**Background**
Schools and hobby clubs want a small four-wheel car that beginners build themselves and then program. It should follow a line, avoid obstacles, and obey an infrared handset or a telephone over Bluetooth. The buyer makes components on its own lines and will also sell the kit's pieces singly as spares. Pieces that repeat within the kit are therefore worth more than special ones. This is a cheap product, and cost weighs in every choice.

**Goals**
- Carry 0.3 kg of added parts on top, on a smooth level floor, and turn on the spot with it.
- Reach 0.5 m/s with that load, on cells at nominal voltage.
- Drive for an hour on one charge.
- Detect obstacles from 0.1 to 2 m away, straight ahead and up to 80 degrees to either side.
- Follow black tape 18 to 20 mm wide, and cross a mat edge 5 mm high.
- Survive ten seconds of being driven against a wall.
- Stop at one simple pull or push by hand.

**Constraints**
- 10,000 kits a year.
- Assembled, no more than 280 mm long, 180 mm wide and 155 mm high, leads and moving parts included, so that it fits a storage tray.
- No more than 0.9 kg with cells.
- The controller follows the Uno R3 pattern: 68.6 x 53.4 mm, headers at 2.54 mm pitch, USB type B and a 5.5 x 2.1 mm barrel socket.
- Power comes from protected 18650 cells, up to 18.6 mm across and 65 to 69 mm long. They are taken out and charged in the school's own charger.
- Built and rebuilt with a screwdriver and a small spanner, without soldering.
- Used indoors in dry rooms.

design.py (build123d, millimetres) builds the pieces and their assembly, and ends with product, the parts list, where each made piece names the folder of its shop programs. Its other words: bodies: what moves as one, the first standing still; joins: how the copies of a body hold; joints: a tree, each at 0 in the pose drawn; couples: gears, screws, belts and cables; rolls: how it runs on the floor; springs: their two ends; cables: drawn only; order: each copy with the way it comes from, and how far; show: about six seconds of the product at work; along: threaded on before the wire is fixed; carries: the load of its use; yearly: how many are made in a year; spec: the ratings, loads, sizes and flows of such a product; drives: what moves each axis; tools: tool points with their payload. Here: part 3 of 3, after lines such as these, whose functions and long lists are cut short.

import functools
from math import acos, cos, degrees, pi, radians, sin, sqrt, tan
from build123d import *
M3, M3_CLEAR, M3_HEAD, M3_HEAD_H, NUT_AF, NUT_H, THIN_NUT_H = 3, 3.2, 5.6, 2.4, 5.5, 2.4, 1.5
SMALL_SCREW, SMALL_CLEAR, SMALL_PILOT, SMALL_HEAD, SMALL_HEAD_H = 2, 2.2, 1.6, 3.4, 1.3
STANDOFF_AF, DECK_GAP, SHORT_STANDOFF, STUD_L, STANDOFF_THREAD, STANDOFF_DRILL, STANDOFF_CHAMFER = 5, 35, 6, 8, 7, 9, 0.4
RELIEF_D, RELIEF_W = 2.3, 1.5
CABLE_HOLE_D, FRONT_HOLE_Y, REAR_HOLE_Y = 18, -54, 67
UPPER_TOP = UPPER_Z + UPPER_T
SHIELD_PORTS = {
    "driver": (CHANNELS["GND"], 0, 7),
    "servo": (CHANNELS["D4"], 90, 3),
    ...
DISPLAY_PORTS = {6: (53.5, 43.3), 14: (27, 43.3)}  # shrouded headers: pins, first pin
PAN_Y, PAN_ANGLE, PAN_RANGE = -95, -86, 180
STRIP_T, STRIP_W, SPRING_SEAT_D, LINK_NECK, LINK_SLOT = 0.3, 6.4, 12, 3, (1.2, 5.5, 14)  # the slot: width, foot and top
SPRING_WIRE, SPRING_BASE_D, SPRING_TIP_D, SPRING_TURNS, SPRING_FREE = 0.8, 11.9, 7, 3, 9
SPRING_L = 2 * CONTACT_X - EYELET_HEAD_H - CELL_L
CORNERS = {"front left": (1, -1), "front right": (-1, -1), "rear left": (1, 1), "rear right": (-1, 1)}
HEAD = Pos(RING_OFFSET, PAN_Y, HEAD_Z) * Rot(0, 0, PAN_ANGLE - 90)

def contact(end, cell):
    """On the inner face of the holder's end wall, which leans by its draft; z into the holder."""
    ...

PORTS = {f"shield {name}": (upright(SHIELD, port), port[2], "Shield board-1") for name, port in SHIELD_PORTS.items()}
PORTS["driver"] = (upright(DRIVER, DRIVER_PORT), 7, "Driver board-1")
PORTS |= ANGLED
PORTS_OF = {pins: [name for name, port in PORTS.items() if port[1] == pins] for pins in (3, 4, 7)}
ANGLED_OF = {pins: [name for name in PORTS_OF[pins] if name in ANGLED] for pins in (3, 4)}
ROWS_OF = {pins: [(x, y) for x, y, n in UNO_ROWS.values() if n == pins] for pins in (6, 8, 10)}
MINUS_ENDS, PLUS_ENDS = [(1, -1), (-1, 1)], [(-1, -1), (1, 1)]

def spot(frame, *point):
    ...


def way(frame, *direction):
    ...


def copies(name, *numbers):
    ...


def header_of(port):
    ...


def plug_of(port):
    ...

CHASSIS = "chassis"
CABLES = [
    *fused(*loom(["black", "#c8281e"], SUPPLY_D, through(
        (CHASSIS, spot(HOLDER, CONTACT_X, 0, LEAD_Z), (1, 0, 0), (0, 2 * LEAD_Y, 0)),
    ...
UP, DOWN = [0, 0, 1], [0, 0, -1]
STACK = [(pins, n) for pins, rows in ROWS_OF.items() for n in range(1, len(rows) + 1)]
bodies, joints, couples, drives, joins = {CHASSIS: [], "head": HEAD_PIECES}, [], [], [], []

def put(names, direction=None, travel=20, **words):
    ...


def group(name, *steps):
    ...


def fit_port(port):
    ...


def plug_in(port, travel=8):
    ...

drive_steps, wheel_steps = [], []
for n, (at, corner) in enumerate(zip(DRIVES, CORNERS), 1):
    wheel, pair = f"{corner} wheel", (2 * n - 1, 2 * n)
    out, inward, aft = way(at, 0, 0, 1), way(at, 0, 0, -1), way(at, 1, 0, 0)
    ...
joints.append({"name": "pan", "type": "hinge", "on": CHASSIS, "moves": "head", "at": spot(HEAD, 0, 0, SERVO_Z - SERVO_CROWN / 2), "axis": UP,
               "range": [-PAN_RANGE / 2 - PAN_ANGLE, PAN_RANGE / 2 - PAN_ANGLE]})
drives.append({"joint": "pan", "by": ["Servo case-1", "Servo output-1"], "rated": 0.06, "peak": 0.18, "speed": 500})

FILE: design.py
joins += [[header_of(port), board, "solder"] for port, (_, _, board) in PORTS.items()]
joins += [[plug_of(port), header_of(port), "press"] for port in PORTS]
for pins, n in STACK:
    joins += [[f"Socket {pins}-{n}", "Controller board-1", "solder"], [f"Shield pins {pins}-{n}", "Shield board-1", "solder"], [f"Shield pins {pins}-{n}", f"Socket {pins}-{n}", "press"]]
joins += [
    ["Power jack-1", "Controller board-1", "solder"], ["Power plug-1", "Power jack-1", "press"], ["Bridge chip-1", "Driver board-1", "solder"], ["Infrared eye-1", "Receiver board-1", "solder"],
    ["USB socket-1", "Controller board-1", "solder"], *[[f"Box header {pins}-1", "Shield board-1", "solder"] for pins in DISPLAY_PORTS],
    ["Header 2-1", "Shield board-1", "solder"], ["Jumper-1", "Header 2-1", "press"],
    ["Foam tape-1", "Upper deck-1", "glue"], ["Radio module-1", "Foam tape-1", "glue"],
    ["Servo case-1", "Left bracket-1", "clamp"], ["Servo case-1", "Right bracket-1", "clamp"],
    ["Wire tie-1", "Ranger board-1", "tie"], ["Wire tie-2", "Ranger board-1", "tie"], ["Wire tie-1", "Left bracket-1", "tie"], ["Wire tie-2", "Right bracket-1", "tie"],
    *[[eyelet, "Cell holder-1", "stake"] for eyelet in copies("Eyelet", 1, 2) + copies("Spring eyelet", 1, 2)],
    *[[f"Spring eyelet-{n}", f"Cell spring-{n}", "stake"] for n in (1, 2)],
    *[[f"Cell-{n}", "Cell holder-1", "snap"] for n in (1, 2)],
]

ORDER = [
    put("Lower deck-1"),
    *drive_steps,
    group("driver", put("Driver board-1"), fit_port("driver"), put("Bridge chip-1", UP), put("Heat sink-1", [0, 1, 0]), put("Sink screw-1", [0, -1, 0], 8),
          put(copies("Short standoff", 1, 2, 3, 4), DOWN), put(copies("Post screw", 1, 2, 3, 4), UP)),
    # The motors' leads are screwed into the driver's terminals here, while these lie open from above
    put("@driver", UP, 40), put(copies("Post nut", 1, 2, 3, 4), DOWN), plug_in("driver"),
    *[step for n in (1, 2, 3) for step in (
        group(f"line sensor {n}", put(f"Line board-{n}"), fit_port(f"line {n}"), plug_in(f"line {n}"), put(f"Line screw-{n}", DOWN), put(f"Line spacer nut-{n}", UP)),
        put(f"@line sensor {n}", DOWN), put(f"Line nut-{n}", UP))],
    put(copies("Long standoff", *range(1, 7)), UP), put(copies("Standoff nut", *range(1, 7)), DOWN),
    *wheel_steps,
    group("controller", put("Controller board-1"), put([f"Socket {pins}-{n}" for pins, n in STACK], UP), put(["Power jack-1", "USB socket-1"], UP)),
    group("shield", put("Shield board-1"), put([f"Shield pins {pins}-{n}" for pins, n in STACK], DOWN), *[fit_port(f"shield {name}") for name in SHIELD_PORTS],
          put([f"Box header {pins}-1" for pins in DISPLAY_PORTS], UP), put("Header 2-1", UP), put("Jumper-1", UP)),
    group("ranger", put(["Ranger board-1", *copies("Transducer", 1, 2), *copies("Transducer mesh", 1, 2), "Ranger crystal-1"]), fit_port("ranger")),
    group("head base", put("Head base-1"), put(copies("Short standoff", 5, 6), DOWN), put(copies("Post screw", 5, 6), UP)),
    group("head", put(["Servo case-1", "Servo output-1"]), put("Right bracket-1", way(HEAD, 0, -1, 0)), put("Left bracket-1", way(HEAD, 0, 1, 0)), put(copies("Bracket screw", 1, 2), way(HEAD, 0, 1, 0)),
          put("Servo horn-1", DOWN), put("Horn screw-1", DOWN), put("@head base", DOWN), put(copies("Base screw", 1, 2, 3, 4), DOWN),
          put("@ranger", way(HEAD, 1, 0, 0)), put("Wire tie-1", in_place="tied"), put("Wire tie-2", in_place="tied")),
    group("receiver", put("Receiver board-1"), put("Infrared eye-1", UP), fit_port("receiver"), put("Receiver screw-1", UP), put("Receiver nut-1", DOWN)),
    group("radio", put("Radio module-1"), fit_port("radio"), put("Foam tape-1", UP), plug_in("radio")),
    group("holder", put("Cell holder-1"), put("Cell link-1", UP), put(["Solder tag-1", "Spring tag-1"], UP), put(copies("Cell spring", 1, 2), UP),
          *[put(f"{eyelet}-{n}", way(contact(*place), 0, 0, 1), 6) for eyelet, ends in (("Eyelet", PLUS_ENDS), ("Spring eyelet", MINUS_ENDS)) for n, place in enumerate(ends, 1)]),
    group("upper deck", put("Upper deck-1"), put(copies("Board screw", 1, 2, 3), DOWN), put(copies("Spacer nut", 1, 2, 3), UP), put("@controller", UP), put(copies("Board nut", 1, 2, 3), UP),
          put("@receiver", UP), put("Board nut-4", DOWN), put("@shield", UP), put("@head", UP),
          put(copies("Post nut", 5, 6), DOWN), put("@radio", DOWN), put("@holder", UP), put(copies("Holder screw", 1, 2), UP, 30), put(copies("Holder nut", 1, 2), DOWN)),
    # The holder comes with fuse, barrel plug and supply pair soldered on; the pair's free ends go down through the deck's slot and are screwed to the driver just before the deck is lowered
    put("@upper deck", UP, 40), put(copies("Deck screw", *range(1, 7)), UP),
    *[plug_in(port) for port in PORTS if port.startswith("shield") or port in ("receiver", "ranger")],
    put("Power plug-1", [1, 0, 0], 12), put(copies("Cell", 1, 2), UP, 25),
]


def made(folder, material, finish, **words):
    return {"folder": folder, "material": material, "finish": finish, **words}


def bought(name, finish, material, grams, **words):
    return {"bought": name, "finish": finish, "material": material, "grams": grams, **words}


def thread(start, end, male=False, d=M3, pitch=0.5):
    return [{"male": male, "d": d, "pitch": pitch, "from": list(start), "to": list(end)}]


def small_screw(length):
    return bought(f"pan-head thread-forming screw 2 x {length}", "zinc steel", "steel", round(0.1 + 0.02 * length, 2), threads=thread((0, 0, 0), (0, 0, -length), True, SMALL_SCREW, -0.8))


MOTOR, SERVO, RANGER_UNIT = "130 brushed DC motor 6 V 1.2 A stalled, knurled shaft, leads 150 mm long soldered on", "SG90 micro servo 5 V 0.65 A", "HC-SR04 ultrasonic ranger 5 V 15 mA"
YELLOW, BLACK, WHITE, NUT = "#f2dc0c plastic", "black plastic", "white plastic", {"bought": "ISO4032 M3"}

product = {
    "name": "Four-wheel Arduino Bluetooth car kit",
    "yearly": 10000,
    "pieces": {
        "Lower deck": made("lower_deck", "acrylic", "clear"),
        "Upper deck": made("upper_deck", "acrylic", "#ffc800 plastic"),
        "Long standoff": made("long_standoff", "brass C360", "brass", threads=thread((0, 0, -RELIEF_W), (0, 0, -STUD_L), True) + thread((0, 0, DECK_GAP), (0, 0, DECK_GAP - STANDOFF_THREAD))),
        "Short standoff": made("short_standoff", "brass C360", "brass"),
        "Motor block": made("motor_block", "aluminium 6061-T6", "aluminium"),
        "Outer case": made("outer_case", "ABS", YELLOW),
        "Inner case": made("inner_case", "ABS", YELLOW),
        "Motor strap": made("motor_strap", "TPU", "clear", flexible=True),
        "Motor pinion": made("motor_pinion", "acetal (POM)", WHITE),
        "Crown gear": made("crown_gear", "PA6", WHITE),
        "Second gear": made("second_gear", "acetal (POM)", WHITE),
        "Third gear": made("third_gear", "PA6", WHITE),
        "Output shaft": made("output_shaft", "acetal (POM)", WHITE),
        "Rim": made("rim", "ABS", YELLOW),
        "Tyre": made("tyre", "rubber NR", "black rubber"),
        "Head base": made("head_base", "ABS", BLACK),
        "Left bracket": made("left_bracket", "ABS", BLACK),
        "Right bracket": made("right_bracket", "ABS", BLACK),
        "Cell holder": made("cell_holder", "ABS", BLACK),
        "Cell link": made("cell_link", "brass C260", "brass"),
        "Solder tag": made("solder_tag", "brass C260", "brass"),
        "Spring tag": made("spring_tag", "brass C260", "brass"),
        "Heat sink": made("heat_sink", "aluminium 6063-T6", "black anodised aluminium"),
        "Controller board": made("controller_board", "FR4", "#14508c plastic"),
        "Shield board": made("shield_board", "FR4", "#14508c plastic"),
        "Driver board": made("driver_board", "FR4", "#c0281e plastic"),
        "Receiver board": made("receiver_board", "FR4", BLACK),
        "Line board": made("line_board", "FR4", BLACK),
        "Motor can": bought(MOTOR, "zinc steel", "steel", 9),
        "Brush cap": bought(MOTOR, BLACK, "PA6", 1.5),
        "Armature": bought(MOTOR, "copper", "steel", 6),
        "Servo case": bought(SERVO, "#1c24a8 plastic", "PC", 8.5),
        "Servo output": bought(SERVO, WHITE, "acetal (POM)", 0.5),
        "Servo horn": bought("cross horn, 4.8 spline", WHITE, "PA6", 0.4),
        "Ranger board": bought(RANGER_UNIT, "#1c5aa0 plastic", "FR4", 4),
        "Transducer": bought(RANGER_UNIT, "aluminium", "aluminium", 1.8),
        "Transducer mesh": bought(RANGER_UNIT, "dark grey plastic", "PET", 0.1),
        "Ranger crystal": bought(RANGER_UNIT, "nickel", "steel", 0.5),
        "Wire tie": bought("plastic-coated wire tie 1.8 x 100", BLACK, "PVC", 0.25, flexible=True),
        "Radio module": bought("HC-06 Bluetooth module 5 V 40 mA", "#1f7a46 plastic", "FR4", 3),
        "Foam tape": bought("double-sided foam tape 1 mm", "white foam", "foam", 0.1),
        "Bridge chip": bought("L298N dual bridge 46 V 2 A, Multiwatt 15", BLACK, "epoxy", 5),
        "Infrared eye": bought("VS1838B infrared receiver 5 V", "nickel", "steel", 0.4),
        "Power jack": bought("DC-005 barrel socket 5.5 x 2.1, 3 A", BLACK, "PBT", 1.6),
        "USB socket": bought("USB type B socket, right angle", "nickel", "steel", 3.5),
        **{f"Box header {n}": bought(f"shrouded header 2 x {n // 2}, 2.54", BLACK, "PBT", n / 7) for n in DISPLAY_PORTS},
        "Power plug": bought("barrel plug 5.5 x 2.1, 3 A", BLACK, "PVC", 3),
        **{f"Socket {n}": bought(f"socket strip 1 x {n}, 2.54", BLACK, "PBT", n / 10) for n in ROWS_OF},
        **{f"Shield pins {n}": bought(f"pin header 1 x {n}, 2.54", BLACK, "PBT", n / 20) for n in ROWS_OF},
        **{f"Header {n}": bought(f"pin header 1 x {n}, 2.54", BLACK, "PBT", n / 20) for n in (2, *PORTS_OF)},

        **{f"Angle header {n}": bought(f"right-angle pin header 1 x {n}, 2.54", BLACK, "PBT", n / 20) for n in ANGLED_OF},
        "Jumper": bought("jumper link 2.54", "#2aa876 plastic", "PBT", 0.1),
        **{f"Plug {n}": bought(f"crimp plug 1 x {n}, 2.54", BLACK, "PBT", n / 8) for n in PORTS_OF},
        "Cell": bought("protected 18650 lithium-ion cell 3.7 V 2.2 Ah", "#2c2c30 plastic", "steel", 45),
        "Cell spring": bought(f"conical battery spring with rivet eye, wire {SPRING_WIRE}, {SPRING_BASE_D} to {SPRING_TIP_D} across, {SPRING_TURNS} turns, free length {SPRING_FREE}, 2.1 N/mm, nickel-plated",
                              "nickel", "spring steel", 0.5),
        "Eyelet": bought("brass eyelet rivet 3 x 3", "brass", "brass", 0.2, set=True),
        "Spring eyelet": bought("brass eyelet rivet 3 x 4", "brass", "brass", 0.2, set=True),
        "Gear pin": {"bought": "ISO2338 2x18"},
        "Deck screw": {"bought": "ISO7045 M3x8"},
        "Block screw": {"bought": "ISO7045 M3x10"},
        "Board screw": {"bought": "ISO7045 M3x12"},
        "Receiver screw": {"bought": "ISO7045 M3x10"},
        "Line screw": {"bought": "ISO7045 M3x10"},
        "Post screw": {"bought": "ISO7045 M3x16"},
        "Motor bolt": {"bought": "ISO7045 M3x30"},
        "Sink screw": {"bought": "ISO7045 M3x5"},
        "Holder screw": bought("countersunk cross-recess screw M3 x 8, ISO 7046", "zinc steel", "steel", 0.5, threads=thread((0, 0, -1.5), (0, 0, -8), True)),
        "Case screw": small_screw(14),
        "Bracket screw": small_screw(14),
        "Horn screw": small_screw(6),  # holds the horn on its spline
        "Base screw": small_screw(5),
        **{f"{name} nut": NUT for name in ("Standoff", "Post", "Line", "Receiver", "Board", "Holder")},
        "Motor nut": {"bought": "ISO10511 M3"},
        "Spacer nut": {"bought": "ISO10511 M3"},
        "Block washer": {"bought": "DIN137 M3"},
        "Line spacer nut": {"bought": "ISO4035 M3"},
    },
    "bodies": bodies,
    "joins": joins,
    "joints": joints,
    "couples": couples,
    "drives": drives,
    "rolls": {"along": [0, -1, 0], "wheels": [[f"{corner} wheel", f"Tyre-{n}"] for n, corner in enumerate(CORNERS, 1)]},
    "springs": [{"copy": f"Cell spring-{n}", "from": [CHASSIS, spot(contact(*place), 0, 0, STRIP_T)], "to": [CHASSIS, spot(contact(*place), 0, 0, STRIP_T + SPRING_L)]}
                for n, place in enumerate(MINUS_ENDS, 1)],
    "cables": CABLES,
    "order": ORDER,
    "tools": [{"on": "Upper deck-1", "at": [0, FRONT_HOLE_Y / 2, UPPER_TOP], "payload_kg": 0.3}],
    "carries": [{"on": ["Upper deck-1"], "newtons": 3}],
    "show": [{"move": {"pan": -PAN_ANGLE}, "seconds": 0.7}, {"move": {"roll": 250}, "seconds": 1.6}, {"move": {"pan": 85 - PAN_ANGLE}, "seconds": 0.7},
             {"move": {"pan": 0}, "seconds": 1}, {"move": {"pan": -PAN_ANGLE}, "seconds": 0.6}, {"move": {"roll": 0}, "seconds": 1.6}],
    "spec": {"grams": 780, "volts": 7.4},
}
